**Product**
A hand-pumped, floor-standing hydraulic shop press, rated at 20 t.

**Who needs it**
Garages, farm workshops and repair shops that push bearings and bushes in and out, and straighten bar. They have one user at a time and no compressed air to spare.

**Performance**
- Rated force 196 kN, the trade's 20 t class.
- Working travel under pressure: at least 130 mm.
- Opening between tool and bed: adjustable from 100 mm or less to at least 680 mm, with no height out of reach.
- Work up to 550 mm wide between the sides.
- The tool can be brought at least 50 mm towards the work without pumping.
- Hand effort at full load: 400 N or less.
- Advance per pump stroke: at least 0.5 mm.
- The tool returns by itself when pressure is released.

**Safety and strength**
- It cannot be pumped past 120% of its rating.
- No yielding of the frame at 1.5 times the rating, wherever the work sits on the middle of the bed.
- Bolted down, it stands firm under a 500 N pull, forwards or backwards, at its top.

**Size and fit**
- Height up to 1,850 mm; floor space up to 1,000 x 700 mm with the handle off.
- Mass 110 kg or less, so that two people can walk it into place.
- Fixed to the floor with M10 anchors.

**Use**
- Unheated workshop with oil, grit and damp; about 20 pressings a day.
- Fasteners and ring seals in ISO or DIN sizes, so that owners can buy spares.

**Business**
- 3,000 a year.
- Low-priced; cost matters a great deal.
- The maker is an ordinary garage-equipment firm: machining, sheet metal, welding, coating and assembly in house, with outside suppliers for castings, forgings, extrusions, mouldings, springs, heat treatment, plating and catalogue parts.

---

## What 20 t does to a frame

The force closes on itself: work, bed, uprights, head, and back to the hydraulics. Each upright pulls with 98 kN. The feet see none of this; their case is the 500 N pull at the top.

## Where the jack sits

| Choice | Taken | Alternative | Why it loses |
|---|---|---|---|
| Hydraulics | Upright bottle jack on a sliding crossbar, pushing against the head | Same jack hung upside down | The oil falls away from the pump's inlet |
| | | Separate pump, hose and cylinder | Adds a tank, hose and high-pressure fittings |
| Bore | 60 mm: 196,000 / 2,827 = 69.3 MPa | 50 mm | 100 MPa, beyond 800 bar seals |
| Pump plunger | 12 mm | 10 mm | 16.25 x (10/60)² = 0.45 mm a stroke |
| | | 16 mm | About 635 N at the hand |
| Bed height | Two pins in rows of holes | Winch or lifting screws | More parts for a setting changed between jobs |
| Frame | Bolted | One welded frame | Must be moved in one piece |

The jack's body, crossbar and press pin descend together while the ram stays against the head. The price is that springs must lift them again.

## Stacking up the height

From the floor: 340 mm to the top of the lowest bed, 698 opening, 155 of pin below the crossbar, 50 crossbar, 8 seat, 249 jack, 30 thrust plate and 120 head make 1,650 mm.

The pin holes are 120 mm apart, less than the 147 mm of powered travel, so no height is missed. There are six rows. On the highest, the crossbar starts 253 mm above the bed; 60 mm of extension, 150 of stroke and 40 of plates leave 3 mm. With 85 mm of pin, low work would need a seventh row, where the crossbar would meet the plates after 93 mm. Uprights 750 mm apart over their backs leave 640 mm between their flanges.

## Beams, uprights and pins

Head and bed are pairs of 120 x 55 channels, one on each side of the uprights, spanning 695 mm between bolts or pins.

- **Head, 8 mm wall.** Beside the 230 mm thrust plate: 98 kN x 232.5 mm / 117,100 mm³ = 195 MPa. A pair of 100 x 50 x 8 channels would reach 408 MPa at 1.5 times the load, above S355's yield.
- **Bed, 10 mm wall.** With both press plates pushed together: 98 kN x 302.5 mm / 139,000 mm³ = 213 MPa. An 8 mm wall would reach 380 MPa at 1.5 times.
- **Uprights, 110 x 55 x 8.** The mean tension through the 24 mm holes is 98,000 / 1,248 = 79 MPa. The pull lies 14 mm off the net section's centre, so the flange edges see about 235 MPa.
- **Bed pins, 22 mm.** Double shear: 49,000 / 380 = 129 MPa. Bending decides: the bed's web bears 11 mm outside the upright's flange, middle to middle, so 49,000 x 11 / 1,045 = 516 MPa, and 774 at 1.5 times the load. That calls for alloy steel hardened beyond the usual 750 MPa yield of 42CrMo4; the hardness is still to be specified. A third pin waits in a free hole. Going up, it is put under the raised end before the old pin is drawn. Going down, it is first set one hole lower, but the user must still hold that end, about 13 kg, while the old pin is drawn; the third pin then limits a fall to 120 mm.
- **Head bolts.** Eight M16 carry 24.5 kN each in shear. The head is 2.4 mm wider inside than the uprights, so that it drops over them; its free ends spring in as the bolts tighten.

The press pin's upper end lies directly under the jack seat, so the full force bypasses the crossbar's thin box section. The 155 mm below the crossbar is too stocky to buckle; plain compression governs, at 196,000 / 962 = 204 MPa. Bent guides keep the crossbar in the frame's plane with 1.5 mm of play on each side.

## Pump, reach and return

The plunger needs 196,000 / 25 = 7,840 N. The hand acts about 483 mm from the link's pin and the plunger 22 mm, so the effort is 357 N before friction. A swinging link lets the plunger run straight. Its slot in the base leaves a 9 mm wall beside the pump's thread: at 1.5 times the pressure, 6.5 mm would see an estimated 378 MPa, above the iron's proof stress of 320. In proportion to the wall and to the link's distance from the pump, 9 mm sees 378 x 6.5/9 x 33/30 = 300 MPa. The raised handle clears the thrust plate by about 14 mm.

An M36 extension screw brings the tool down 60 mm by hand, saving about 90 strokes. A locating ring keeps its saddle under the thrust plate.

The overload spring presses with 26.5 N/mm x 5.5 mm = 146 N on a 1.6 mm port: 72.6 MPa, or 105% of the rating. That is 726 bar, too much for 700 bar cups, so the ram's and plunger's are specified for 800 bar. A 1 mm hole in the cylinder spills the oil over the last 3 mm of stroke.

Two return springs of 2.24 N/mm pull 552 N together at rest, against an estimated 200 N of weight. They are long enough to take stroke and extension together, 210 mm.

## Standing still

On two 600 mm feet, a 500 N pull at the top makes 825 N·m, more than the press's own weight can resist, so anchors are needed. Sloping braces pass the moment to the feet. A low spreader ties the uprights together.

## Making 3,000 a year

| Pieces | Material | Process | What it asks of the shape |
|---|---|---|---|
| Uprights, head and bed channels | S355 | Saw, drill in jigs | Plain lengths, straight rows of holes |
| Feet, crossbar, locating ring, bed spacers | S235 | Saw; drill feet and crossbar | Square cuts |
| Braces, spreader ends | S235 | Pierce and crop strip | Square ends, 11 mm holes |
| Spreader; press plates | S235; C45 | Saw flat bar | Stock sections |
| Thrust plate | S355 | Plasma cut | Plain outline |
| Jack seat, spring anchors, link, socket cheeks | S355 | Laser cut; drill all but the anchors; tap the seat | One thickness each |
| Guides, bail | S235 | Laser cut, bend | Inside radius at least the thickness |
| Press pin; bed pins | C45; 42CrMo4 | Turn, harden | Chamfered ends |
| Jack base | Ductile iron | Sand cast, machine | 2° draft, fillets, straight oilways |
| Cylinder, ram, extension screw, pump barrel, plunger, valve body | 42CrMo4 | Turn; harden ram and plunger; hone or grind running faces | Lead-ins for seals |
| Top nut, release screw, follower | C45 | Turn; mill the nut's hexagon; harden the screw's tip | Short, round shapes |
| Shell | DC01 | Spin | Rounded shoulder, even wall |
| Bail studs | C10C | Cold head | One plain head |
| Socket tube, handle | S355 | Saw; drill or mill | Stock tube |
| Springs | Spring steel | Coil | Mean coil diameter 4 to 12 times the wire |
| Grip; fill plug; gaskets | TPE; NBR; NBR | Mould; mould; cut sheet | Draft; strippable barb; flat rings |

Sand casting suits 3,000 bases: it forms bosses, ribs and flange in one piece. Frame parts are powder coated, the welded ones after welding; the bed pins are blackened.

Bolts, nuts, washers, eye bolts, set screws, oilway plugs, the suction screen, balls, cups, backup rings, O-rings, copper rings, clips, pivot pins and spring pins are bought. The O-rings have the 2.62 mm cord of ISO 3601; cords of 2.5 and 3 mm would not be ISO sizes.

## Putting it together

1. Coin the ball seats in the base; fit valves, pump, link and socket.
2. Screw in the cylinder; add ram, extension screw, shell and top nut. Fill, bleed and test the jack.
3. Weld the spreader, head and crossbar groups.
4. Bolt spreader, feet and braces to the uprights.
5. Put in the bed pins; lower the bed, then the crossbar, over the uprights.
6. Screw down the jack, bolt on the head and hook in the springs.
7. Lay on the plates and insert the handle.

## Check against the brief

| Target | Verdict |
|---|---|
| 196 kN | To be tested: 69.3 MPa of oil gives the force, but the bed's web corners are estimated at up to 360 MPa, about their yield, so the bed must be stiffened first |
| Travel 130 mm | Met on all six levels: 147 mm |
| Opening 100 to 680 mm | Met: 98 to 698 mm, in steps shorter than the stroke |
| Work 550 mm wide | Met: 640 mm |
| Approach 50 mm | Met on all six levels: 60 mm |
| Hand effort 400 N | To be tested: 357 N before friction, which leaves 12% for seals and pivots; if they take more, the handle must be longer |
| 0.5 mm a stroke | Met: 0.65 mm |
| Self-return | To be tested: about 350 N is left for seal drag |
| Overload below 120% | To be tested: set for 105% |
| No yield at 1.5 times | **Missed.** Plain bending gives 292 MPa in the head and 320 in the bed with plates together, but a point load at mid-bed gives 368 against 355, and the uprights' flange edges come to about 350 |
| 500 N at the top | Met with anchors: under 2 kN in a brace that buckles at 13 kN |
| Height and floor space | Met: 1,650 mm; 860 x 600 mm |
| 110 kg | **Missed:** about 149 kg, estimated. Uprights, head and bed channels alone make 87 kg |
| M10 anchors | Met: 11 mm holes |
| Standard spares | **Missed** in part: the cups and their backup rings, the shell's two gaskets, the grooved pivot pins and the check spring's hollow screw are not ISO or DIN sizes |
| Cold, oil, grit and damp | Not shown: paint guards the frame, but ram, springs and bed pins are bare or blackened. Rust, grit at the ram's O-ring and return in the cold have to be tested |
| 20 pressings a day | To be tested, once fatigue at the pin holes and the bed's web corners is worked out |
| Low price | Not costed: steel, castings, bought parts and labour have to be priced for 3,000 a year |

The model has these weak spots:

- Open channels twist under load. I estimate 330 to 360 MPa at the bed's web corners at the rating itself, and about 300 in the head. A proof load may leave a set of about 0.1 mm.
- The base's wall between pump thread and link slot is 9 mm, with an estimated 200 MPa against a proof stress of 320, and 300 at 1.5 times the pressure. Its stress must be worked out in full, and the wall thickened if need be, before a pressure test.
- To lower the bed, the user holds one end while its pin is drawn. A slip drops that end 120 mm on to the third pin, where it can trap fingers.

None of these points is settled in the model that follows; all hold up its release:

1. Weld strips over the open sides of the bed and head channels, with openings to reach the bolts, and shim the gaps between head and uprights, as the stiffened ends will not spring in. Move the pin holes nearer the uprights' webs; work strips and holes out for 1.5 times the rating, then load a frame to prove them.
2. Ask the buyer whether 110 kg may mean the frame alone, about 100 kg, without jack, bed and plates; 6 mm strips bring the whole to about 165 kg.
3. Work out how ISO 2341 clevis pins can be held and kept from turning in the pump's pivots, in place of the grooved pins. Ask whether the cups, backup rings, gaskets and hollow screw may be sold as the maker's spares.
4. Add a sling or prop that carries the bed's end while its pin is drawn.
5. Specify the bed pins' hardness, so that they yield only above 774 MPa, and work out the stress in the base's wall.

design.py (build123d, millimetres) builds the pieces and their assembly, and ends with product, the parts list, where each made piece names the folder of its shop programs. Its other words: bodies: what moves as one, the first standing still; joins: how the copies of a body hold; joints: a tree, each at 0 in the pose drawn; stops: copies that meet at the end of a range; loops: pins that close a linkage; springs: their two ends; order: each copy with the way it comes from, and how far; show: about six seconds of the product at work; along: threaded on before the wire is fixed; yearly: how many are made in a year; spec: the ratings, loads, sizes and flows of such a product. Part 1 of 2:

FILE: design.py
"""20 t hydraulic shop press: a bolted H-frame, a pinned bed, and a bottle jack riding on a sprung crossbar."""
from math import acos, atan2, cos, degrees, hypot, pi, radians, sin, sqrt, tan

from build123d import *


# ---- Frame
WIDTH, HEIGHT = 750, 1650
POST_D, POST_W, POST_T = 110, 55, 8  # uprights: web and flange
BEAM_H, BEAM_W = 120, 55  # head and bed channels: web and flange
HEAD_T, BED_T = 8, 10
HOLE_X = (WIDTH - POST_W) / 2  # pin holes and head bolts lie in the middle of the flanges
PIN_HOLE, FIRST_HOLE, HOLE_PITCH, LEVELS = 24, 210, 120, 6
HEAD_Z = HEIGHT - BEAM_H / 2
HEAD_BOLT_DZ = (-30, 30)
HEAD_GAP = POST_D + 2.4  # the welded head drops over uprights 2 oversize; the bolts spring its free ends in, and work in shear
CLEAR = {6: 6.6, 8: 9, 10: 11, 12: 13.5, 16: 17}  # clearance holes by thread
THRUST_L, THRUST_W, THRUST_T = 230, 190, 30
THRUST_Z = HEIGHT - BEAM_H - THRUST_T
RING_D, RING_T, RING_H = 65, 5, 10  # keeps the saddle under the thrust plate
ANCHOR_W, ANCHOR_ROOT, ANCHOR_T, ANCHOR_R, ANCHOR_HOLE = 12, 36, 5, 3, 8  # a bracket on each head channel takes a spring's hook
ANCHOR_Z = HEIGHT - ANCHOR_W
FOOT_L, FOOT_W, FOOT_T = 600, 55, 4
FOOT_BOLT_Y, FOOT_BOLT_Z = 28, 30
FLOOR_HOLE_Y = 275  # M10 floor anchors
BRACE_Y, BRACE_Z = 235, 148  # lower bolt along the foot, upper bolt on the upright
BRACE_W, BRACE_T, BRACE_END = 35, 5, 15
BRACE_SPAN = hypot(BRACE_Y - FOOT_BOLT_Y, BRACE_Z - FOOT_BOLT_Z)
BRACE_SLOPE = degrees(atan2(BRACE_Z - FOOT_BOLT_Z, BRACE_Y - FOOT_BOLT_Y))
SPREADER_H, SPREADER_T, SPREADER_Z = 50, 5, 130
END_W, END_H, END_T = 78, 70, 5  # spreader's end plates, clear of the channel's roots
SPREADER_L = WIDTH - 2 * (POST_T + END_T)

# ---- Bed
BED_L, BED_GAP, BED_LEVEL = 770, 114, 4
TIE_X, SPACER_D, SPACER_T = 305, 25, 5  # tie bolts
PIN_D, PIN_L, PIN_Y, PIN_CHAMFER = 22, 315, -45, 2
PIN_Z = FIRST_HOLE + BED_LEVEL * HOLE_PITCH - (PIN_HOLE - PIN_D) / 2
SPARE_Z = PIN_Z - BED_LEVEL * HOLE_PITCH  # a third pin waits in the right upright's lowest holes
BED_Z = PIN_Z + PIN_D / 2 + BEAM_H / 2
PLATE_W, PLATE_L, PLATE_T, PLATE_X = 90, 220, 40, 265

# ---- Crossbar
BAR_W, BAR_H, BAR_T, BAR_R = 100, 50, 4, 6  # box section
GUIDE_T, GUIDE_R, GUIDE_LEG, GUIDE_PLAY, GUIDE_END_PLAY = 4, 4, 42, 1.5, 3  # straps round the uprights
GUIDE_GAP = POST_D + 2 * GUIDE_PLAY
BAR_L = WIDTH - 2 * (POST_W + GUIDE_END_PLAY + GUIDE_T)
SEAT_L, SEAT_W, SEAT_T = 190, 165, 8
NOSE_D, NOSE_L, NOSE_CHAMFER = 35, 205, 1.5  # press pin
NOSE_SHANK = NOSE_D - 0.2  # where it passes through the crossbar
SPRING_X, SPRING_D, SPRING_WIRE, SPRING_COILS = 285, 42, 5, 56
SPRING_WOUND, SPRING_TENSION = 342, 200  # length as wound, and the initial tension in N; wire EN 10270-1 DH
SPRING_RATE = 81500 * SPRING_WIRE**4 / (8 * (SPRING_D - SPRING_WIRE) ** 3 * SPRING_COILS)
SPRING_FREE = round(SPRING_WOUND - SPRING_TENSION / SPRING_RATE)  # the length from which its pull counts
EYE_D, EYE_HOLE, EYE_T, EYE_L = 18, 8, 9, 40  # eye bolts DIN 444 M8
NUT_ACCESS_D = 22  # a socket reaches the nuts under the crossbar's top wall, which level it

# ---- Jack; heights count from the underside of its base
JACK_H, STROKE = 249, 150
JACK_Z = THRUST_Z - JACK_H
BAR_TOP = JACK_Z - SEAT_T
EYE_Z = BAR_TOP + 17
HOOK_ZS = (EYE_Z + 0.8, ANCHOR_Z - 1.2)  # middle of the hooks' wire in their eyes
SPRING_L = HOOK_ZS[1] - HOOK_ZS[0]
FLANGE_L, FLANGE_W, FLANGE_T, FLANGE_R, DRAFT = 136, 160, 9, 10, 2
BOSS_D, BOSS_H, CAST_R = 128, 50, 3
RIB_T, RIB_H, RIB_REACH, RIB_ANGLE, RIB_R = 9, 42, 90, 51, 2.5
RIB_CONE = (105, 60)  # radii, at foot and top, of the cone that the ribs' backs lie on
VALVE_BOSS_W, VALVE_BOSS_H = 28, 27
JACK_SCREWS, SPOT_D, SPOT_Z = [(-28, -70), (28, 70)], 14, 7.4  # two M8 x 1.25
BORE, CYL_D, CYL_PITCH, CYL_THREADS, CYL_LEAD = 60, 75, 1.5, (23, 17), (1, 3)
FLOOR_Z, RELIEF_W, RELIEF_D = 30, 3.15, 75.6  # the cylinder's pocket and its thread relief
FOOT_RECESS_D, FOOT_RECESS_H = 66, 2  # for O-ring 59.99 x 2.62; the rim round it seats on the base
ROD_D, LAND_D, LAND_Z, SHOULDER_Z, RAM_TOP = 54.9, 59.9, 45.5, 56, 229
SPIGOT_D, PAD_D, PAD_H, SNAP_Z, SNAP_WIRE, SNAP_GROOVE = 50, 30, 1.5, 35.5, 2.5, 2.65
CUP_H, CUP_LIP, BACKUP_T = 7, 0.4, 1.5
NUT_STOP = SHOULDER_Z + STROKE
CYL_TOP = NUT_STOP - 2  # the top nut stays clear of it, and draws down on the shell's gaskets alone
BYPASS_D, BYPASS_Z, VENT_D = 1, 184, 2  # the bypass spills oil over the last 3 of the stroke; the top nut vents the rod side
SCREW_D, SCREW_PITCH, SCREW_L, SCREW_DEPTH, SCREW_HOLE_DEPTH, EXTENSION = 36, 3, 105, 107, 114, 60
SADDLE_D, SADDLE_H = 52, JACK_H - RAM_TOP
KNURL_H, TOMMY_D, TOMMY_Z = 9, 5, 5  # under the ring the saddle is knurled, and drilled for a screwdriver
STOP_D, STOP_L, STOP_DROP, MOUTH_D, MOUTH_H = 4, 12, 6, 37, 10  # a pin in the ram's mouth ends the screw's travel
NECK_D, NECK_L = 30, STOP_DROP + STOP_D / 2 + EXTENSION
SHELL_D, SHELL_T, SHELL_TOP, SHOULDER_H, SHELL_NECK_D, SHELL_BENDS = 115, 2, 209, 16, 102, (20, 6)
GASKET_T, GASKET_SQUEEZE, GROOVE_Z, GROOVE_DS = 3, 0.6, 45, (107, 116)
SHELL_Z = GROOVE_Z + GASKET_T - GASKET_SQUEEZE
FILL_D, FILL_Z, PLUG_HEAD, PLUG_BARB, PLUG_GRIP = 8, 170, (14, 3), (10.2, 3), 0.9  # fill hole and its plug
NUT_AF, NUT_TOP, NUT_D, NUT_HEX_H, NUT_BORE, SKIRT_D, SKIRT_Z = 75, 226, 96, 11, 55, 85, 190
NUT_SEAT = SHELL_TOP + GASKET_T - GASKET_SQUEEZE
NUT_RING_Z, NUT_RING_D, NUT_RING_W = 218, 59.5, 3.1  # groove for O-ring 55.25 x 2.62, squeezed lightly as it holds no pressure
SHELL_HOLE = SKIRT_D + 1
FOOT_GASKET, TOP_GASKET = (GROOVE_DS[0] + 0.5, GROOVE_DS[1] - 0.2), (SKIRT_D + 0.5, NUT_D)
BAIL_Z, BAIL_W, BAIL_T, BAIL_R, BAIL_REACH, BAIL_TILT = 183, 20, 3, 8, 92, 18
BAIL_GAP = SHELL_D + 0.4
STUD_D, STUD_HEAD, WAVE_T = 6, (12, 2), 0.5  # the bail's pivots
STUD_L = (BAIL_GAP - SHELL_D) / 2 + BAIL_T + WAVE_T
BAIL_SWING = (-21.3, 61.6)  # up to the thrust plate, down to the shell

# Oilways and valves; hydraulic oil stands up to the fill hole, about 0.65 l
POINT = 59  # half the angle of a drill's point; each ball sits on the edge of its port, and is struck there to coin its seat
CHECK_BALL, POCKET_D, PORT_D, WAY_D, WAY_Z, SUCTION_Y, PRESSURE_Y = 5, 7, 3.5, 6.6, 9, 6, -7
INTAKE_X, INTAKE_D, INLET_SEAT, OUTLET_X, OUTLET_SEAT, RETAINER_H = 45, 6, 22.5, 24, 14, 4
CHECK_SPRING = dict(wire=0.4, outer=5, active_coils=8, free_length=8.3)  # light, so that the pump can drive out air and prime itself
PLUG_BALL, PLUG_SEAT, PLUG_THREAD, PLUG_L = 8, 83, 10, 8  # a ball, held on its seat by a screw, shuts the pressure way's mouth
BALL_D, RELEASE_PORT_D, VALVE_Z, TAKEOFF_Y, TAKEOFF_D, DRAIN_Y, DRAIN_D = 7, 5, 13, 22, 6, 46, 4  # release valve
RELEASE_SEAT, RELEASE_THREAD, RELEASE_PITCH, GLAND_D, GLAND_Y, GLAND_LEAD = 38, 10, 1, 12, 66, 1.2
RELEASE_TIP_D, RELEASE_THREAD_Y, STEM_D, STEM_Y, RELEASE_RING_Y, RELEASE_END = 7, 53, 11.9, 68, 72.5, 94
RING_GROOVE_D, RING_GROOVE_W = 7.8, 3.15  # for O-ring 7.59 x 2.62 on the release screw

# Overload valve: set on the bench, it stands in the reservoir on the pressure way, ahead of the outlet ball
VALVE_X, VALVE_AF, VALVE_FOOT, VALVE_SEAT, VALVE_TOP, FEED_D = 46, 14, 39, 53.5, 87, 4
VALVE_STUD, VALVE_NECK, VALVE_SEAL_T, VALVE_THREAD, VALVE_PITCH, VALVE_TAP = 8, (6.5, 2), 1, 10, 1, 13
VALVE_BALL, VALVE_PORT, SPILL_D, SPILL_Z, ADJUSTER_L = 3, 1.6, 2.5, 55.5, 8
FOLLOWER_D, FOLLOWER_T, FOLLOWER_STEM, DIMPLE = 8.7, 3, (4.8, 6), 1
VALVE_SPRING = dict(wire=1.6, outer=8.4, active_coils=8, free_length=25, fitted_length=19.5)

# Pump
PUMP_X, PUMP_BOSS_D, PAD_X, PAD_W, PAD_TOP = 80, 40, 100, 34, 19
PUMP_BORE, BARREL_D, BARREL_AF, BARREL_HEX_H, BARREL_TOP = 12, 27.1, 28, 10, 86
BARREL_THREAD, BARREL_PITCH, BARREL_NOSE_D, BARREL_Z, BARREL_THREAD_Z = 22, 1.5, 19, 31, 35
COPPER_T = 1.5
BARREL_SEAT = BOSS_H + COPPER_T
PLUNGER_D, TANG_D, TANG_T, TANG_CHAMFER, TANG_DROP, FLAT_DROP = 11.95, 16, 8, 3, 10, 15
BUTTON_D, BUTTON_H, STUB_D, HEEL_Z = 9, 2.8, 6, 38  # the plunger's cup is stretched over a button on to a stub
PLUNGER_CUP_H, PLUNGER_BACKUP_T = 4, 1
PIVOT_D, PIVOT_HOLE, PIVOT_Z, LEVER = 8, 8.1, 100, 22  # plunger pin's height; from there to the link's pin
LINK_L, LINK_W, LINK_Y, LINK_Z = 67, 16, 33, 38
LUG_W, LUG_END, SLOT_W, SLOT_Z = 25, 42, 9, 27
SLOT_Y, SLOT_R = 20, 3  # the link's slot ends flat, to spare the wall round the pump's thread
SOCKET_D, SOCKET_T, SOCKET_FRONT, SOCKET_TAIL, SOCKET_RISE = 30, 3.5, 36, 34, 26
CHEEK_T, CHEEK_R, CHEEK_FRONT = 5, 8, 20
FORK_W = SLOT_W + 2 * CHEEK_T
CLIP_AT = FORK_W + 1.05  # far side of the pivot pins' grooves
CROSS_PIN_D, CROSS_PIN_L, CROSS_PIN_Y = 4, 30, 26  # the handle's notches take either cross pin
HANDLE_D, HANDLE_T, HANDLE_L, NOTCH_W, NOTCH_L = 22, 4, 535, 5, 7
GRIP_D, GRIP_L, GRIP_END, GRIP_STRETCH = 27, 90, 2.5, 0.3
REACH = hypot(LINK_Y, PIVOT_Z - LINK_Z)
DROOP = degrees(acos((LEVER**2 + REACH**2 - LINK_L**2) / (2 * LEVER * REACH)) - atan2(PIVOT_Z - LINK_Z, LINK_Y))
KNEE_Y, KNEE_Z = LEVER * cos(radians(DROOP)), PIVOT_Z + LEVER * sin(radians(DROOP))
PUMP_SWING, PUMP_STROKE = 47, 16.25  # handle and plunger rise until the link meets the barrel

UP = (Align.CENTER, Align.CENTER, Align.MIN)
CUT = Mode.SUBTRACT


def disc(d, z0, z1, mode=Mode.ADD):
    """A round of diameter d between two heights."""
    with Locations((0, 0, min(z0, z1))):
        Cylinder(d / 2, abs(z1 - z0), align=UP, mode=mode)


def rims(builder, d, *heights):
    """The circular edges of diameter d at these heights."""
    circles = builder.edges().filter_by(GeomType.CIRCLE)
    return [e for e in circles if abs(2 * e.radius - d) < 0.01 and any(abs(e.center().Z - z) < 0.01 for z in heights)]


def point_length(d):
    return d / 2 / tan(radians(POINT))


def drill(at, along, d, depth):
    """A drilled hole; its depth counts to the point."""
    with Locations(Plane(at, z_dir=along)):
        disc(d, -1, depth - point_length(d), CUT)
        with Locations((0, 0, depth - point_length(d))):
            Cone(d / 2, 0, point_length(d), align=UP, mode=CUT)


def on_port(ball, port):
    """From a drilled seat's apex to the centre of the ball on its port's edge."""
    return point_length(port) + sqrt(ball**2 - port**2) / 2


def ring(bore, outside, length):
    with BuildPart() as part:
        disc(outside, 0, length)
        disc(bore, 0, length, CUT)
    return part.part


def flat_bar(length, width, thickness, holes=(), d=0):
    with BuildPart() as bar:
        Box(length, width, thickness, align=UP)
        if holes:
            with Locations(*holes):
                Hole(d / 2)
    return bar.part


def channel(web, flange, wall, length):
    """Along z from 0; the back lies on y = 0 and the flanges point to +y."""
    with BuildPart() as part:
        with BuildSketch():
            Rectangle(web, flange, align=(Align.CENTER, Align.MIN))
            with Locations((0, wall)):
                Rectangle(web - 2 * wall, flange, align=(Align.CENTER, Align.MIN), mode=CUT)
        extrude(amount=length)
    return part.part


def u_strap(gap, leg, thickness, radius, width):
    """A bent U, its web's outer face on x = 0 and its legs toward +x."""
    with BuildPart() as part:
        with BuildSketch():
            with Locations((leg, 0)):
                RectangleRounded(2 * leg, gap + 2 * thickness, radius + thickness)
                RectangleRounded(2 * (leg - thickness), gap, radius, mode=CUT)
                Rectangle(leg, 2 * gap, align=(Align.MIN, Align.CENTER), mode=CUT)
        extrude(amount=width / 2, both=True)
    return part.part


# ---- Frame
PIN_LEVELS = [FIRST_HOLE + i * HOLE_PITCH for i in range(LEVELS)]
POST_FLANGE_HOLES = [(z, PIN_HOLE) for z in PIN_LEVELS] + [(HEAD_Z + dz, CLEAR[16]) for dz in HEAD_BOLT_DZ]
POST_WEB_HOLES = [(y, z) for y in (-FOOT_BOLT_Y, FOOT_BOLT_Y) for z in (FOOT_BOLT_Z, BRACE_Z)]
HEAD_HOLES = [(dz, WIDTH / 2 + x) for x in (-HOLE_X, HOLE_X) for dz in HEAD_BOLT_DZ]
BED_HOLES = [(0, BED_L / 2 + x) for x in (-TIE_X, TIE_X)]
FOOT_HOLES_Y = (-BRACE_Y, -FOOT_BOLT_Y, FOOT_BOLT_Y, BRACE_Y)
BRACE_HOLES = [(-BRACE_SPAN / 2, 0), (BRACE_SPAN / 2, 0)]
END_HOLES = [(y, BRACE_Z - SPREADER_Z) for y in (-FOOT_BOLT_Y, FOOT_BOLT_Y)]


def make_upright():
    with BuildPart() as post:
        add(channel(POST_D, POST_W, POST_T, HEIGHT))
        for z, d in POST_FLANGE_HOLES:
            with Locations(Plane.YZ), Locations((WIDTH / 2 - HOLE_X, z)):
                Hole(d / 2, POST_D)
        with Locations(Plane.XZ), Locations(*POST_WEB_HOLES):
            Hole(CLEAR[10] / 2, POST_T)
    return post.part


def beam(length, wall, holes, d):
    with BuildPart() as part:
        add(channel(BEAM_H, BEAM_W, wall, length))
        with Locations(Plane.XZ), Locations(*holes):
            Hole(d / 2, wall)
    return part.part


def make_head_channel():
    return beam(WIDTH, HEAD_T, HEAD_HOLES, CLEAR[16])


def make_bed_channel():
    return beam(BED_L, BED_T, BED_HOLES, CLEAR[12])


def make_thrust_plate():
    return flat_bar(THRUST_L, THRUST_W, THRUST_T)


def make_locating_ring():
    return ring(RING_D - 2 * RING_T, RING_D, RING_H)


def make_spring_anchor():
    with BuildPart() as anchor:
        with BuildSketch() as plate:
            Polygon((0, 0), (SPRING_D / 2 + 3, 0), (HEAD_GAP / 2, ANCHOR_W - ANCHOR_ROOT), (HEAD_GAP / 2, ANCHOR_W), (0, ANCHOR_W), align=None)
            Circle(ANCHOR_W)
            fillet(plate.vertices().sort_by_distance((ANCHOR_W, 0, 0))[0], ANCHOR_R)
        extrude(amount=ANCHOR_T)
        Hole(ANCHOR_HOLE / 2)
    return anchor.part


def make_foot():
    with BuildPart() as foot:
        with BuildSketch(Plane.XZ):
            Rectangle(FOOT_W, FOOT_T, align=Align.MIN)
            Rectangle(FOOT_T, FOOT_W, align=Align.MIN)
        extrude(amount=FOOT_L / 2, both=True)
        with Locations(Plane.YZ), Locations(*[(y, FOOT_BOLT_Z) for y in FOOT_HOLES_Y]):
            Hole(CLEAR[10] / 2, FOOT_T)
        with Locations((FOOT_BOLT_Z, -FLOOR_HOLE_Y), (FOOT_BOLT_Z, FLOOR_HOLE_Y)):
            Hole(CLEAR[10] / 2, FOOT_T)
    return foot.part


def make_brace():
    return flat_bar(BRACE_SPAN + 2 * BRACE_END, BRACE_W, BRACE_T, BRACE_HOLES, CLEAR[10])


def make_spreader():
    return flat_bar(SPREADER_L, SPREADER_H, SPREADER_T)


def make_spreader_end():
    return flat_bar(END_W, END_H, END_T, END_HOLES, CLEAR[10])


def make_bed_spacer():
    return ring(SPACER_D - 2 * SPACER_T, SPACER_D, BED_GAP)


def make_bed_pin():
    with BuildPart() as pin:
        disc(PIN_D, 0, PIN_L)
        chamfer(rims(pin, PIN_D, 0, PIN_L), PIN_CHAMFER)
    return pin.part


def make_press_plate():
    return flat_bar(PLATE_L, PLATE_W, PLATE_T)


def make_crossbar():
    with BuildPart() as bar:
        with BuildSketch(Plane.YZ):
            RectangleRounded(BAR_W, BAR_H, BAR_R)
            RectangleRounded(BAR_W - 2 * BAR_T, BAR_H - 2 * BAR_T, BAR_R - BAR_T, mode=CUT)
        extrude(amount=BAR_L / 2, both=True)
        Hole(NOSE_D / 2)
        with Locations((-SPRING_X, 0), (SPRING_X, 0)):
            Hole(CLEAR[8] / 2)
            disc(NUT_ACCESS_D, -BAR_H / 2, 0, CUT)
    return bar.part


def make_guide():
    return u_strap(GUIDE_GAP, GUIDE_LEG, GUIDE_T, GUIDE_R, BAR_H)


def make_jack_seat():
    return flat_bar(SEAT_L, SEAT_W, SEAT_T, JACK_SCREWS, 8)


def make_press_pin():
    with BuildPart() as pin:
        disc(NOSE_D, 0, NOSE_L - BAR_H - 1)
        disc(NOSE_SHANK, 0, NOSE_L)
        chamfer(rims(pin, NOSE_D, 0) + rims(pin, NOSE_SHANK, NOSE_L), NOSE_CHAMFER)
    return pin.part


def coil(wire, outer, fitted_length, **_):
    return ring(outer - 2 * wire, outer, fitted_length)


def make_return_spring():
    return coil(SPRING_WIRE, SPRING_D, SPRING_L)

# ---- Jack
DOWN, TO_LEFT, TO_REAR, TO_FRONT = (0, 0, -1), (-1, 0, 0), (0, 1, 0), (0, -1, 0)
EDGE_Y = FLANGE_W / 2
# Holes of the base: mouth, direction, drill, depth to the point. No drill reaches in more than 12 diameters.
TOP_HOLES = [((x, y, BOSS_H), DOWN, d, BOSS_H - z) for x, y, d, z in (
    (INTAKE_X, SUCTION_Y, INTAKE_D, WAY_Z),  # reservoir to suction way
    (PUMP_X, SUCTION_Y, POCKET_D, INLET_SEAT),  # inlet ball
    (PUMP_X, SUCTION_Y, PORT_D, WAY_Z),  # its port
    (PUMP_X, PRESSURE_Y, PORT_D, WAY_Z),  # pump to pressure way
    (VALVE_X, PRESSURE_Y, FEED_D, WAY_Z),  # pressure way to overload valve
    (OUTLET_X, PRESSURE_Y, PORT_D, WAY_Z),  # outlet ball's port
    (0, -TAKEOFF_Y, TAKEOFF_D, VALVE_Z - 5),  # cylinder to release valve
    (0, -DRAIN_Y, DRAIN_D, VALVE_Z))]  # release valve to reservoir
OUTLET_POCKET = ((OUTLET_X, PRESSURE_Y, FLOOR_Z), DOWN, POCKET_D, FLOOR_Z - OUTLET_SEAT)
VALVE_POCKET = ((VALVE_X, PRESSURE_Y, BOSS_H), DOWN, VALVE_STUD - VALVE_PITCH, BOSS_H - VALVE_FOOT + 7)

SUCTION_WAY = ((PAD_X, SUCTION_Y, WAY_Z), TO_LEFT, POCKET_D, PAD_X - INTAKE_X + 3)
PLUG_BORE = ((PAD_X, PRESSURE_Y, WAY_Z), TO_LEFT, PLUG_THREAD - 1, PAD_X - PLUG_SEAT)
PRESSURE_WAY = (*PLUG_BORE[:2], WAY_D, PAD_X - OUTLET_X + 2)
RELEASE_BORE = ((0, -EDGE_Y, VALVE_Z), TO_REAR, RELEASE_THREAD - RELEASE_PITCH, EDGE_Y - RELEASE_SEAT)
RELEASE_GLAND = (*RELEASE_BORE[:2], GLAND_D, EDGE_Y - GLAND_Y + point_length(GLAND_D))
RELEASE_PORT = (*RELEASE_BORE[:2], RELEASE_PORT_D, EDGE_Y - TAKEOFF_Y + 1)
LINK_HOLE = ((PUMP_X + FORK_W / 2, LINK_Y, LINK_Z), TO_LEFT, PIVOT_HOLE, FORK_W + 4)
PLUG_TAP, RELEASE_TAP, RETAINER_TAP, BARREL_TAP = 11, 31, 7, 17.5  # thread depths
TAPPED = [(SUCTION_WAY, 8, PLUG_TAP), (PLUG_BORE, PLUG_THREAD, PLUG_TAP), (OUTLET_POCKET, 8, RETAINER_TAP),  # hole, thread of pitch 1, depth
          (VALVE_POCKET, VALVE_STUD, VALVE_TAP), (RELEASE_BORE, RELEASE_THREAD, RELEASE_TAP)]
PLAIN = [*TOP_HOLES, PRESSURE_WAY, RELEASE_PORT, LINK_HOLE]
TRIM_D, TRIM_Y = 8, 22  # run-out of the lug's milled sides


def base_casting(stock=0):
    """The base as cast; stock lies on its top, its underside and in the pocket."""
    with BuildPart() as body:
        with BuildSketch() as plan:
            Circle(BOSS_D / 2)
            with Locations((PUMP_X / 2, 0)):
                SlotCenterToCenter(PUMP_X, PUMP_BOSS_D)
            Rectangle(PUMP_X + LUG_W / 2, LUG_END, align=Align.MIN)
            fillet(plan.vertices().filter_by(lambda v: 1 < abs(v.Y) and abs(v.X - PUMP_X) > 1), CAST_R + 1)
        extrude(amount=BOSS_H + stock, taper=DRAFT)
        with BuildSketch():
            RectangleRounded(FLANGE_L, FLANGE_W, FLANGE_R)
        extrude(amount=FLANGE_T, taper=DRAFT)
        fillet(body.edges(Select.NEW).filter_by_position(Axis.Z, FLANGE_T - 0.1, FLANGE_T + 0.1), CAST_R)
        with BuildPart() as valve_boss:
            with BuildSketch():
                Rectangle(VALVE_BOSS_W, EDGE_Y, align=(Align.CENTER, Align.MAX))
            extrude(amount=VALVE_BOSS_H, taper=DRAFT)
            fillet(valve_boss.edges().group_by(Axis.Z)[-1].filter_by(Axis.Y), CAST_R)
        fillet(body.edges(Select.NEW).filter_by_position(Axis.Y, 2 - EDGE_Y, EDGE_Y - 2), RIB_R)
        with BuildPart():  # four ribs, which slope to the corners
            for angle in (-RIB_ANGLE, RIB_ANGLE):
                with BuildSketch():
                    Rectangle(2 * RIB_REACH, RIB_T, rotation=angle)
                extrude(amount=RIB_H, taper=DRAFT)
            Cone(*RIB_CONE, RIB_H, align=UP, mode=Mode.INTERSECT)
        fillet(body.edges(Select.NEW), RIB_R)
        with BuildSketch():  # flat for the oilways' plugs
            with Locations((PAD_X, 0)):
                RectangleRounded(PUMP_BOSS_D, PAD_W, CAST_R + 1, align=(Align.MAX, Align.CENTER))
        extrude(amount=PAD_TOP, taper=DRAFT)
        if stock:
            extrude(body.faces().sort_by(Axis.Z)[0], amount=stock, taper=DRAFT)
            with BuildSketch(Plane.XY.offset(BOSS_H + stock)):
                Circle((CYL_D - CYL_PITCH) / 2 - stock)
            extrude(amount=FLOOR_Z - BOSS_H, taper=DRAFT, mode=CUT)
            fillet(body.edges(Select.LAST).sort_by(Axis.Z)[0], CAST_R)
    return body.part


def make_jack_base():
    with BuildPart() as base:
        add(base_casting())
        disc(CYL_D, FLOOR_Z, BOSS_H, CUT)  # M75 x 1.5
        disc(RELIEF_D, FLOOR_Z, FLOOR_Z + RELIEF_W, CUT)
        with Locations((0, 0, GROOVE_Z)):
            add(ring(*GROOVE_DS, BOSS_H), mode=CUT)
        with Locations((PUMP_X, 0)):
            disc(BARREL_THREAD - BARREL_PITCH, FLOOR_Z, BOSS_H, CUT)
            disc(BARREL_THREAD, BOSS_H - BARREL_TAP, BOSS_H, CUT)
        with BuildSketch(Plane.XY.offset(SLOT_Z)):  # fork for the link
            with Locations((PUMP_X, SLOT_Y)):
                RectangleRounded(SLOT_W, LUG_END, SLOT_R, align=(Align.CENTER, Align.MIN))
            for x in (PUMP_X - (FORK_W + TRIM_D) / 2, PUMP_X + (FORK_W + TRIM_D) / 2):
                SlotCenterPoint((x, LUG_END), (x, TRIM_Y), TRIM_D)
        extrude(amount=BOSS_H, mode=CUT)
        with Locations(*JACK_SCREWS):
            disc(CLEAR[8], 0, FLANGE_T, CUT)
            disc(SPOT_D, SPOT_Z, BOSS_H, CUT)
        with Locations(Plane((0, GLAND_LEAD - EDGE_Y, VALVE_Z), z_dir=TO_FRONT)):  # lead-in for the stem's O-ring
            Cone(GLAND_D / 2, GLAND_D / 2 + GLAND_LEAD, GLAND_LEAD, align=UP, mode=CUT)
        for hole in (RELEASE_GLAND, *PLAIN):
            drill(*hole)
        for hole, thread, depth in TAPPED:
            drill(*hole)
            with Locations(Plane(hole[0], z_dir=hole[1])):
                disc(thread, 0, depth, CUT)
    return base.part


def make_cylinder():
    with BuildPart() as tube:
        disc(CYL_D, FLOOR_Z, CYL_TOP)  # M75 x 1.5 at both ends
        disc(BORE, FLOOR_Z, CYL_TOP, CUT)
        disc(FOOT_RECESS_D, FLOOR_Z, FLOOR_Z + FOOT_RECESS_H, CUT)
        chamfer(rims(tube, CYL_D, FLOOR_Z, CYL_TOP), 1)
        with Locations((0, 0, CYL_TOP - CYL_LEAD[1])):  # lead-in for the cup
            Cone(BORE / 2, BORE / 2 + CYL_LEAD[0], CYL_LEAD[1], align=UP, mode=CUT)
        drill((0, CYL_D / 2, BYPASS_Z), TO_FRONT, BYPASS_D, CYL_D - BORE)
    return tube.part


def make_ram():
    with BuildPart() as ram:
        disc(PAD_D, FLOOR_Z, LAND_Z)  # the pad keeps the ports in the floor open
        disc(SPIGOT_D, FLOOR_Z + PAD_H, LAND_Z)
        disc(LAND_D, LAND_Z, SHOULDER_Z)
        disc(ROD_D, SHOULDER_Z, RAM_TOP)
        chamfer(rims(ram, SPIGOT_D, FLOOR_Z + PAD_H) + rims(ram, ROD_D, RAM_TOP), 1)
        with Locations((0, 0, SNAP_Z - SNAP_GROOVE / 2)):
            add(ring(SPIGOT_D - SNAP_WIRE, LAND_D, SNAP_GROOVE), mode=CUT)
        disc(SCREW_D - SCREW_PITCH, RAM_TOP - SCREW_HOLE_DEPTH, RAM_TOP, CUT)
        disc(SCREW_D, RAM_TOP - SCREW_DEPTH, RAM_TOP, CUT)  # M36 x 3
        disc(MOUTH_D, RAM_TOP - MOUTH_H, RAM_TOP, CUT)
        drill((0, ROD_D / 2, RAM_TOP - STOP_DROP), TO_FRONT, STOP_D, STOP_L)
    return ram.part


def make_extension_screw():
    with BuildPart() as screw:
        disc(SADDLE_D, 0, SADDLE_H)
        disc(NECK_D, -NECK_L, 0)
        disc(SCREW_D, -SCREW_L, -NECK_L)  # M36 x 3
        chamfer(rims(screw, SADDLE_D, SADDLE_H), 1)
        chamfer(rims(screw, SCREW_D, -SCREW_L), 2)
        with Locations(Plane.XZ), Locations((0, TOMMY_Z)):
            Hole(TOMMY_D / 2, SADDLE_D)
    return screw.part


def shell_wall(inset):
    """The shell's half outline from the neck down, inset from its outside."""
    slope = atan2((SHELL_D - SHELL_NECK_D) / 2, SHOULDER_H)
    top, side = SHELL_TOP - inset, SHELL_D / 2 - inset
    with BuildLine(Plane.XZ) as wall:
        Polyline((0, top), (SHELL_NECK_D / 2 - inset * (1 - sin(slope)) / cos(slope), top),
                 (side, SHELL_TOP - SHOULDER_H - inset * tan(slope / 2)), (side, SHELL_Z))
        fillet(wall.vertices().sort_by(Axis.Z)[1], SHELL_BENDS[0] - inset)
        fillet(wall.vertices().group_by(Axis.Z)[-1].sort_by(Axis.X)[-1], SHELL_BENDS[1] - inset)
    return wall.wire()


def make_shell():
    with BuildPart() as shell:
        for inset, mode in ((0, Mode.ADD), (SHELL_T, CUT)):
            corners = [(0, 0, SHELL_TOP - inset), (0, 0, SHELL_Z), (SHELL_D / 2 - inset, 0, SHELL_Z)]
            revolve(Face(Wire([*shell_wall(inset).edges(), *Wire.make_polygon(corners, close=False).edges()])), Axis.Z, mode=mode)
        disc(SHELL_HOLE, SHELL_Z, SHELL_TOP, CUT)
        drill((0, SHELL_D / 2, FILL_Z), TO_FRONT, FILL_D, FILL_D)
    return shell.part


def make_foot_gasket():
    return ring(*FOOT_GASKET, GASKET_T)


def make_top_gasket():
    return ring(*TOP_GASKET, GASKET_T)


def make_top_nut():
    with BuildPart() as nut:
        disc(SKIRT_D, SKIRT_Z, NUT_SEAT)
        disc(NUT_D, NUT_SEAT, NUT_TOP - NUT_HEX_H)
        with BuildSketch(Plane.XY.offset(NUT_TOP)):
            RegularPolygon(NUT_AF / 2, 6, major_radius=False)
        extrude(amount=-NUT_HEX_H)
        disc(NUT_BORE, SKIRT_Z, NUT_TOP, CUT)
        disc(CYL_D, SKIRT_Z, NUT_STOP, CUT)  # M75 x 1.5
        disc(RELIEF_D, NUT_STOP - RELIEF_W, NUT_STOP, CUT)
        drill((0, SKIRT_D / 2, NUT_STOP - RELIEF_W / 2), TO_FRONT, VENT_D, SKIRT_D - RELIEF_D)
        disc(NUT_RING_D, NUT_RING_Z - NUT_RING_W / 2, NUT_RING_Z + NUT_RING_W / 2, CUT)
        chamfer(rims(nut, SKIRT_D, SKIRT_Z), 1)
    return nut.part


def make_bail():
    with BuildPart() as bail:
        with Locations((-BAIL_REACH, 0)):
            add(u_strap(BAIL_GAP, BAIL_REACH + BAIL_W / 2, BAIL_T, BAIL_R, BAIL_W))
        fillet(bail.edges().filter_by(Axis.Y).group_by(Axis.X)[-1], BAIL_W / 2 - 1)
        with Locations(Plane.XZ):
            Hole(CLEAR[6] / 2, BAIL_GAP)
    return bail.part


def make_bail_stud():
    with BuildPart() as stud:
        disc(STUD_D, 0, STUD_L)
        disc(STUD_HEAD[0], STUD_L, STUD_L + STUD_HEAD[1])
    return stud.part


def make_fill_plug():
    with BuildPart() as plug:
        disc(PLUG_HEAD[0], 0, PLUG_HEAD[1])
        fillet(rims(plug, PLUG_HEAD[0], PLUG_HEAD[1]), 2)
        disc(FILL_D + PLUG_GRIP, -SHELL_T - 0.3, 0)
        with Locations((0, 0, -SHELL_T - 0.3 - PLUG_BARB[1])):
            Cone(FILL_D / 2 - 0.5, PLUG_BARB[0] / 2, PLUG_BARB[1], align=UP)
    return plug.part


def make_pump_barrel():
    with BuildPart() as barrel:
        disc(BARREL_NOSE_D, BARREL_Z, BARREL_SEAT)  # the nose keeps the inlet ball in
        disc(BARREL_THREAD, BARREL_THREAD_Z, BOSS_H - RELIEF_W)  # M22 x 1.5
        disc(BARREL_THREAD, BOSS_H, BARREL_SEAT)  # centres the copper ring
        with BuildSketch(Plane.XY.offset(BARREL_SEAT)):
            RegularPolygon(BARREL_AF / 2, 6, major_radius=False)
        extrude(amount=BARREL_HEX_H)
        disc(BARREL_D, BARREL_SEAT, BARREL_TOP)
        disc(PUMP_BORE, BARREL_Z, BARREL_TOP, CUT)
        chamfer(rims(barrel, BARREL_THREAD, BARREL_THREAD_Z) + rims(barrel, PUMP_BORE, BARREL_TOP), 1)
    return barrel.part


def make_plunger():
    top = PIVOT_Z + TANG_D / 2
    with BuildPart() as plunger:
        disc(BUTTON_D, FLOOR_Z, FLOOR_Z + BUTTON_H)
        disc(STUB_D, FLOOR_Z, HEEL_Z)
        disc(PLUNGER_D, HEEL_Z, top)
        disc(TANG_D, PIVOT_Z - TANG_DROP, top)
        chamfer(rims(plunger, BUTTON_D, FLOOR_Z), 1)
        chamfer(rims(plunger, TANG_D, top), TANG_CHAMFER)
        with Locations(*[(side * TANG_T, 0, PIVOT_Z - FLAT_DROP) for side in (-1, 1)]):
            Box(TANG_T, TANG_D, 2 * FLAT_DROP, align=UP, mode=CUT)
        with Locations(Plane.YZ), Locations((0, PIVOT_Z)):
            Hole(PIVOT_HOLE / 2, TANG_D)
    return plunger.part


def make_link():
    with BuildPart() as link:
        with BuildSketch():
            SlotCenterPoint((LINK_L / 2, 0), (0, 0), LINK_W)
        extrude(amount=TANG_T)
        with Locations((0, 0), (LINK_L, 0)):
            Hole(PIVOT_HOLE / 2)
    return link.part


def make_socket_cheek():
    top = SOCKET_RISE - sqrt(SOCKET_D**2 - SLOT_W**2) / 2  # where it meets the tube
    with BuildPart() as cheek:
        with BuildSketch() as plate:
            Polygon((-CHEEK_FRONT, top), (-CHEEK_FRONT, top - 4), (-CHEEK_R / 2, -CHEEK_R), (LEVER + CHEEK_R, -CHEEK_R), (LEVER + CHEEK_R, top), align=None)
            fillet(plate.vertices().group_by(Axis.Y)[0], CHEEK_R)
        extrude(amount=CHEEK_T)
        with Locations((0, 0), (LEVER, 0)):
            Hole(PIVOT_HOLE / 2)
    return cheek.part


def make_socket_tube():
    with BuildPart() as tube:
        with Locations((0, 0, -SOCKET_FRONT)):
            add(ring(SOCKET_D - 2 * SOCKET_T, SOCKET_D, SOCKET_FRONT + SOCKET_TAIL))
        with Locations(Plane.YZ), Locations((0, CROSS_PIN_Y)):
            Hole(CROSS_PIN_D / 2, SOCKET_D)
    return tube.part


def make_handle():
    with BuildPart() as handle:
        add(ring(HANDLE_D - 2 * HANDLE_T, HANDLE_D, HANDLE_L))
        with BuildSketch(Plane.YZ):  # notches for the cross pins
            SlotOverall(2 * NOTCH_L, NOTCH_W, rotation=90)
        extrude(amount=HANDLE_D, both=True, mode=CUT)
    return handle.part


def make_grip():
    taper = GRIP_L * tan(radians(0.5))
    with BuildPart() as grip:
        Cone(GRIP_D / 2 + taper / 2, GRIP_D / 2 - taper / 2, GRIP_L, align=UP)
        fillet(grip.edges().sort_by(Axis.Z)[-1], 4)
        Cone((HANDLE_D - GRIP_STRETCH) / 2, (HANDLE_D - GRIP_STRETCH) / 2 - taper, GRIP_L - GRIP_END, align=UP, mode=CUT)  # stretches over the tube
    return grip.part


RELEASE_BALL_Y = RELEASE_SEAT + on_port(BALL_D, RELEASE_PORT_D)
RELEASE_TIP = RELEASE_BALL_Y + BALL_D / 2
RELEASE_PIN_Y = RELEASE_END - 5


def make_release_screw():
    with BuildPart() as screw:
        disc(RELEASE_TIP_D, RELEASE_TIP, STEM_Y)
        disc(RELEASE_THREAD, RELEASE_THREAD_Y, STEM_Y - RING_GROOVE_W)  # M10 x 1
        disc(STEM_D, STEM_Y, RELEASE_END)
        chamfer(rims(screw, RELEASE_THREAD, RELEASE_THREAD_Y) + rims(screw, STEM_D, RELEASE_END), 0.8)
        with Locations((0, 0, RELEASE_RING_Y - RING_GROOVE_W / 2)):
            add(ring(RING_GROOVE_D, GLAND_D, RING_GROOVE_W), mode=CUT)
        with Locations(Plane.YZ), Locations((0, RELEASE_PIN_Y)):
            Hole(CROSS_PIN_D / 2, STEM_D)
    return screw.part


def make_valve_body():
    neck_d, neck_l = VALVE_NECK
    shoulder = BOSS_H + VALVE_SEAL_T
    with BuildPart() as body:
        disc(VALVE_STUD, VALVE_FOOT, BOSS_H - neck_l)  # M8 x 1
        disc(neck_d, VALVE_FOOT, BOSS_H)
        disc(VALVE_STUD, BOSS_H, shoulder)  # centres the copper ring
        with BuildSketch(Plane.XY.offset(shoulder)):
            RegularPolygon(VALVE_AF / 2, 6, major_radius=False)
        extrude(amount=VALVE_TOP - shoulder)
        chamfer(rims(body, VALVE_STUD, VALVE_FOOT), 0.7)
        disc(VALVE_PORT, VALVE_FOOT, VALVE_SEAT, CUT)
        disc(VALVE_THREAD - VALVE_PITCH, VALVE_SEAT, VALVE_TOP, CUT)
        disc(VALVE_THREAD, VALVE_TOP - VALVE_TAP, VALVE_TOP, CUT)  # M10 x 1
        with Locations(Plane.XZ), Locations((0, SPILL_Z)):
            Hole(SPILL_D / 2, VALVE_AF)
    return body.part


def make_follower():
    with BuildPart() as follower:
        disc(FOLLOWER_D, 0, FOLLOWER_T)
        disc(FOLLOWER_STEM[0], FOLLOWER_T, FOLLOWER_T + FOLLOWER_STEM[1])
        Cone(DIMPLE * tan(radians(POINT)), 0, DIMPLE, align=UP, mode=CUT)  # centres the ball
    return follower.part


INLET_BALL_Z = INLET_SEAT + on_port(CHECK_BALL, PORT_D)
OUTLET_BALL_Z = OUTLET_SEAT + on_port(CHECK_BALL, PORT_D)
CHECK_SPRING_Z = OUTLET_BALL_Z + sqrt(CHECK_BALL**2 - (CHECK_SPRING["outer"] - 2 * CHECK_SPRING["wire"]) ** 2) / 2
CHECK_SPRING["fitted_length"] = FLOOR_Z - RETAINER_H - CHECK_SPRING_Z
PLUG_BALL_X = PLUG_SEAT + on_port(PLUG_BALL, WAY_D)
VALVE_BALL_Z = VALVE_SEAT + sqrt(VALVE_BALL**2 - VALVE_PORT**2) / 2
FOLLOWER_Z = VALVE_BALL_Z + VALVE_BALL / 2 / sin(radians(POINT)) - DIMPLE
ADJUSTER_Z = FOLLOWER_Z + FOLLOWER_T + VALVE_SPRING["fitted_length"]


def make_check_spring():
    return coil(**CHECK_SPRING)


def make_overload_spring():
    return coil(**VALVE_SPRING)


# ---- Bought parts
HEXAGONS = {8: (13, 5.3, 6.8), 10: (16, 6.4, 8.4), 12: (18, 7.5, 10.8), 16: (24, 10, 14.8)}  # flats, head, nut

WASHERS = {8: (8.4, 16, 1.6), 10: (10.5, 20, 2), 12: (13, 24, 2.5), 16: (17, 30, 3)}


def hexagon(flats, height):
    with BuildPart() as part:
        with BuildSketch():
            RegularPolygon(flats / 2, 6, major_radius=False)
        extrude(amount=height)
        Cone(flats / 2 + 1.25 * height, flats / 2, height, align=UP, mode=Mode.INTERSECT)
    return part.part


def make_bolt(d, length):
    with BuildPart() as bolt:
        add(hexagon(*HEXAGONS[d][:2]))
        disc(d, -length, 0)
    return bolt.part


def make_nut(d):
    with BuildPart() as nut:
        add(hexagon(HEXAGONS[d][0], HEXAGONS[d][2]))
        Hole(d / 2)
    return nut.part

def make_socket_screw(d, length, key, key_depth, head_d=0, head_h=0):
    with BuildPart() as screw:
        disc(d, -length, 0)
        if head_h:
            disc(head_d, 0, head_h)
            fillet(rims(screw, head_d, head_h), head_d / 10)
        with BuildSketch(Plane.XY.offset(head_h)):
            RegularPolygon(key / 2, 6, major_radius=False)
        extrude(amount=-key_depth, mode=CUT)
    return screw.part


def make_eye_bolt():
    with BuildPart() as bolt:
        disc(8, -EYE_L, -EYE_HOLE / 2)
        with Locations(Plane.YZ):
            disc(EYE_D, -EYE_T / 2, EYE_T / 2)
            Hole(EYE_HOLE / 2)
    return bolt.part


def make_ball(d):
    with BuildPart() as ball:
        Sphere(d / 2)
    return ball.part


def make_o_ring(bore, cord, gap=0):
    with BuildPart() as part:
        Torus((bore + cord) / 2, cord / 2, major_angle=360 - gap)
    return part.part


def make_split_ring(bore, outside, length):
    with BuildPart() as part:
        add(ring(bore, outside, length))
        with Locations((0, 0, length / 2)):  # scarf cut, which the pressure shuts
            Box(outside, outside, 0.05, rotation=(30, 0, 0), align=(Align.MIN, Align.CENTER, Align.CENTER), mode=CUT)
    return part.part


def make_cup(stem, bore, height):
    inner, outer, lip = stem / 2, bore / 2, 0.15 * (bore - stem)
    with BuildPart() as cup:
        with BuildSketch(Plane.XZ):  # the lips open downward, to the pressure
            Polygon((inner + 0.1, 0), (inner - CUP_LIP, -height), (inner + lip, -height), ((inner + outer) / 2, -height / 2),
                    (outer - lip, -height), (outer + CUP_LIP, -height), (outer - 0.1, 0), align=None)
        revolve(axis=Axis.Z)
    return cup.part


def make_pivot_pin():
    with BuildPart() as pin:
        disc(12, 0, 2)
        disc(PIVOT_D, -FORK_W - 3, 0)
        with Locations((0, 0, -CLIP_AT)):
            add(ring(6, PIVOT_D, 0.75), mode=CUT)
    return pin.part


def make_e_clip():
    with BuildPart() as clip:
        add(ring(6, 12, 0.7))
        with Locations((6, 0)):
            Box(12, 5.3, 2, mode=CUT)
    return clip.part


def make_screen():
    with BuildPart() as screen:
        add(ring(INTAKE_D - 1.5, INTAKE_D, 8))
        with Locations((0, 0, 1)):  # barb
            Cone(INTAKE_D / 2, INTAKE_D / 2 + 0.15, 1.5, align=UP)
        disc(INTAKE_D - 1.5, 0, 8, CUT)
        disc(INTAKE_D + 2, 8, 9)
        with PolarLocations(1.5, 4):
            Hole(0.8)
    return screen.part


if __name__ == "__main__":
    def aim(at, along, x=None):
        """A place whose z runs along this direction."""
        return Plane(at, x_dir=x, z_dir=along).location

    SIDES = (Rot(0, 0, 0), Rot(0, 0, 180))  # right, then left; for beams: rear, then front
    JACK = Pos(0, 0, JACK_Z)
    PUMP = JACK * Pos(PUMP_X, 0, 0)
    SOCKET = PUMP * Pos(0, 0, PIVOT_Z) * Rot(DROOP, 0, 0)
    HANDLE = SOCKET * aim((0, CROSS_PIN_Y - CROSS_PIN_D / 2 + NOTCH_L, SOCKET_RISE), TO_FRONT, (1, 0, 0))
    RELEASE = JACK * aim((0, 0, VALVE_Z), TO_FRONT, (1, 0, 0))
    VALVE = JACK * Pos(VALVE_X, PRESSURE_Y, 0)
    OUTLET = JACK * Pos(OUTLET_X, PRESSURE_Y, 0)
    RIGHT = (1, 0, 0)
    OUTER = WIDTH / 2

    # Bolt rows: the face under the head, and the grip from there to the nut's washer
    head_rows = [side * aim((x, HEAD_GAP / 2 + HEAD_T, HEAD_Z + dz), TO_REAR) for side in SIDES for x in (-HOLE_X, HOLE_X) for dz in HEAD_BOLT_DZ]
    tie_rows = [aim((x, -BED_GAP / 2 - BED_T, BED_Z), TO_FRONT) for x in (-TIE_X, TIE_X)]
    head_grip, tie_grip = HEAD_T + (HEAD_GAP - POST_D) / 2 + POST_T, BED_GAP + 2 * BED_T
    foot_rows = [(side * aim((x, way * y, z), TO_LEFT), grip) for x, y, z, grip in (
        (OUTER - POST_T, FOOT_BOLT_Y, FOOT_BOLT_Z, POST_T + FOOT_T),
        (OUTER, BRACE_Y, FOOT_BOLT_Z, FOOT_T + BRACE_T),
        (OUTER - POST_T - END_T, FOOT_BOLT_Y, BRACE_Z, END_T + POST_T + FOOT_T + BRACE_T)) for side in SIDES for way in (-1, 1)]
    pivots = [PUMP * aim((FORK_W / 2, y, z), RIGHT, (0, 0, -1)) for y, z in ((0, PIVOT_Z), (KNEE_Y, KNEE_Z), (LINK_Y, LINK_Z))]
    bail_pivots = [JACK * side * aim((SHELL_D / 2, 0, BAIL_Z), RIGHT) for side in SIDES]
    eye_rows = [aim((x, 0, BAR_TOP - BAR_T), DOWN) for x in (SPRING_X, -SPRING_X)]

    def behind(row, depth):
        return row * Pos(0, 0, -depth) * Rot(180, 0, 0)

    upright, head, bed, foot, brace = make_upright(), make_head_channel(), make_bed_channel(), make_foot(), make_brace()
    washer = {d: ring(*sizes) for d, sizes in WASHERS.items()}
    nut = {d: make_nut(d) for d in HEXAGONS}
    ball, cross_pin = make_ball(CHECK_BALL), ring(2.4, CROSS_PIN_D, CROSS_PIN_L)

    assembly = Compound(children=[
        *[side * Pos(OUTER, 0, 0) * Rot(0, 0, 90) * upright for side in SIDES],  # Upright
        *[side * Pos(OUTER, 0, 0) * foot for side in SIDES],  # Foot
        *[side * Pos(OUTER + FOOT_T, way * (BRACE_Y + FOOT_BOLT_Y) / 2, (BRACE_Z + FOOT_BOLT_Z) / 2) * Rot(-way * BRACE_SLOPE, 0, 0) * Plane.YZ.location * brace for side in SIDES for way in (-1, 1)],  # Brace
        aim((0, SPREADER_T / 2, SPREADER_Z), TO_FRONT, RIGHT) * make_spreader(),  # Spreader-1
        *[side * Pos(SPREADER_L / 2, 0, SPREADER_Z) * Plane.YZ.location * make_spreader_end() for side in SIDES],  # Spreader end
        *[row * make_bolt(10, 25) for row, _ in foot_rows[:4]],  # Foot bolt
        *[row * make_bolt(10, 25) for row, _ in foot_rows[4:8]],  # Toe bolt
        *[row * make_bolt(10, 35) for row, _ in foot_rows[8:]],  # Brace bolt
        *[behind(row, END_T + POST_T) * ring(10.5, 25, FOOT_T) for row, _ in foot_rows[8:]],  # Brace spacer
        *[behind(row, grip) * washer[10] for row, grip in foot_rows],  # Foot washer
        *[behind(row, grip + WASHERS[10][2]) * nut[10] for row, grip in foot_rows],  # Foot nut
        *[side * aim((-OUTER, HEAD_GAP / 2, HEAD_Z), RIGHT, DOWN) * head for side in SIDES],  # Head channel
        Pos(0, 0, THRUST_Z) * make_thrust_plate(),  # Thrust plate-1
        Pos(0, 0, THRUST_Z - RING_H) * make_locating_ring(),  # Locating ring-1
        *[side * Pos(SPRING_X - ANCHOR_T / 2, 0, ANCHOR_Z) * Plane.YZ.location * make_spring_anchor() for side in SIDES],  # Spring anchor
        *[row * Pos(0, 0, WASHERS[16][2]) * make_bolt(16, 40) for row in head_rows],  # Head bolt
        *[row * washer[16] for row in head_rows],  # Head washer
        *[behind(row, head_grip) * nut[16] for row in head_rows],  # Head nut
        *[side * aim((-BED_L / 2, BED_GAP / 2, BED_Z), RIGHT, DOWN) * bed for side in SIDES],  # Bed channel
        *[behind(row, BED_T) * make_bed_spacer() for row in tie_rows],  # Bed spacer
        *[row * Pos(0, 0, WASHERS[12][2]) * make_bolt(12, 160) for row in tie_rows],  # Tie bolt
        *[place * washer[12] for place in tie_rows + [behind(row, tie_grip) for row in tie_rows]],  # Tie washer
        *[behind(row, tie_grip + WASHERS[12][2]) * nut[12] for row in tie_rows],  # Tie nut
        *[aim((x, PIN_Y - PIN_L / 2, z), TO_REAR) * make_bed_pin() for x, z in ((HOLE_X, PIN_Z), (-HOLE_X, PIN_Z), (HOLE_X, SPARE_Z))],  # Bed pin
        *[side * Pos(PLATE_X, 0, BED_Z + BEAM_H / 2) * Rot(0, 0, 90) * make_press_plate() for side in SIDES],  # Press plate
        Pos(0, 0, BAR_TOP - BAR_H / 2) * make_crossbar(),  # Crossbar-1
        *[side * Pos(BAR_L / 2, 0, BAR_TOP - BAR_H / 2) * make_guide() for side in SIDES],  # Guide
        Pos(0, 0, BAR_TOP) * make_jack_seat(),  # Jack seat-1
        Pos(0, 0, BAR_TOP - NOSE_L) * make_press_pin(),  # Press pin-1
        *[side * Pos(SPRING_X, 0, EYE_Z) * make_eye_bolt() for side in SIDES],  # Eye bolt
        *[row * washer[8] for row in eye_rows],  # Eye washer
        *[row * Pos(0, 0, WASHERS[8][2]) * nut[8] for row in eye_rows],  # Eye nut
        *[behind(row, BAR_T) * nut[8] for row in eye_rows],  # Lock nut
        *[side * Pos(SPRING_X, 0, HOOK_ZS[0]) * make_return_spring() for side in SIDES],  # Return spring
        *[JACK * Pos(x, y, SPOT_Z) * make_socket_screw(8, 16, 6, 4.4, 13, 8) for x, y in JACK_SCREWS],  # Jack screw
        JACK * make_jack_base(),  # Jack base-1
        JACK * Pos(0, 0, FLOOR_Z + FOOT_RECESS_H / 2) * make_o_ring(59.99, 2.62),  # Cylinder seal-1
        JACK * make_cylinder(),  # Cylinder-1
        JACK * make_ram(),  # Ram-1
        JACK * Pos(0, 0, LAND_Z - BACKUP_T) * ring(SPIGOT_D + 0.2, BORE - 0.2, BACKUP_T),  # Backup ring-1
        JACK * Pos(0, 0, LAND_Z - BACKUP_T) * make_cup(SPIGOT_D, BORE, CUP_H),  # Ram cup-1
        JACK * Pos(0, 0, SNAP_Z) * make_o_ring(SPIGOT_D - SNAP_WIRE, SNAP_WIRE, gap=12),  # Snap ring-1
        JACK * Pos(0, 0, RAM_TOP) * make_extension_screw(),  # Extension screw-1
        JACK * aim((0, NECK_D / 2 + 0.25, RAM_TOP - STOP_DROP), TO_REAR) * ring(2.4, STOP_D, STOP_L),  # Stop pin-1
        JACK * Pos(0, 0, GROOVE_Z) * make_foot_gasket(),  # Foot gasket-1
        JACK * make_shell(),  # Shell-1
        JACK * Pos(0, 0, SHELL_TOP) * make_top_gasket(),  # Top gasket-1
        JACK * make_top_nut(),  # Top nut-1
        JACK * Pos(0, 0, NUT_RING_Z) * make_o_ring(55.25, 2.62),  # Ram O-ring-1
        JACK * aim((0, SHELL_D / 2, FILL_Z), TO_REAR) * make_fill_plug(),  # Fill plug-1
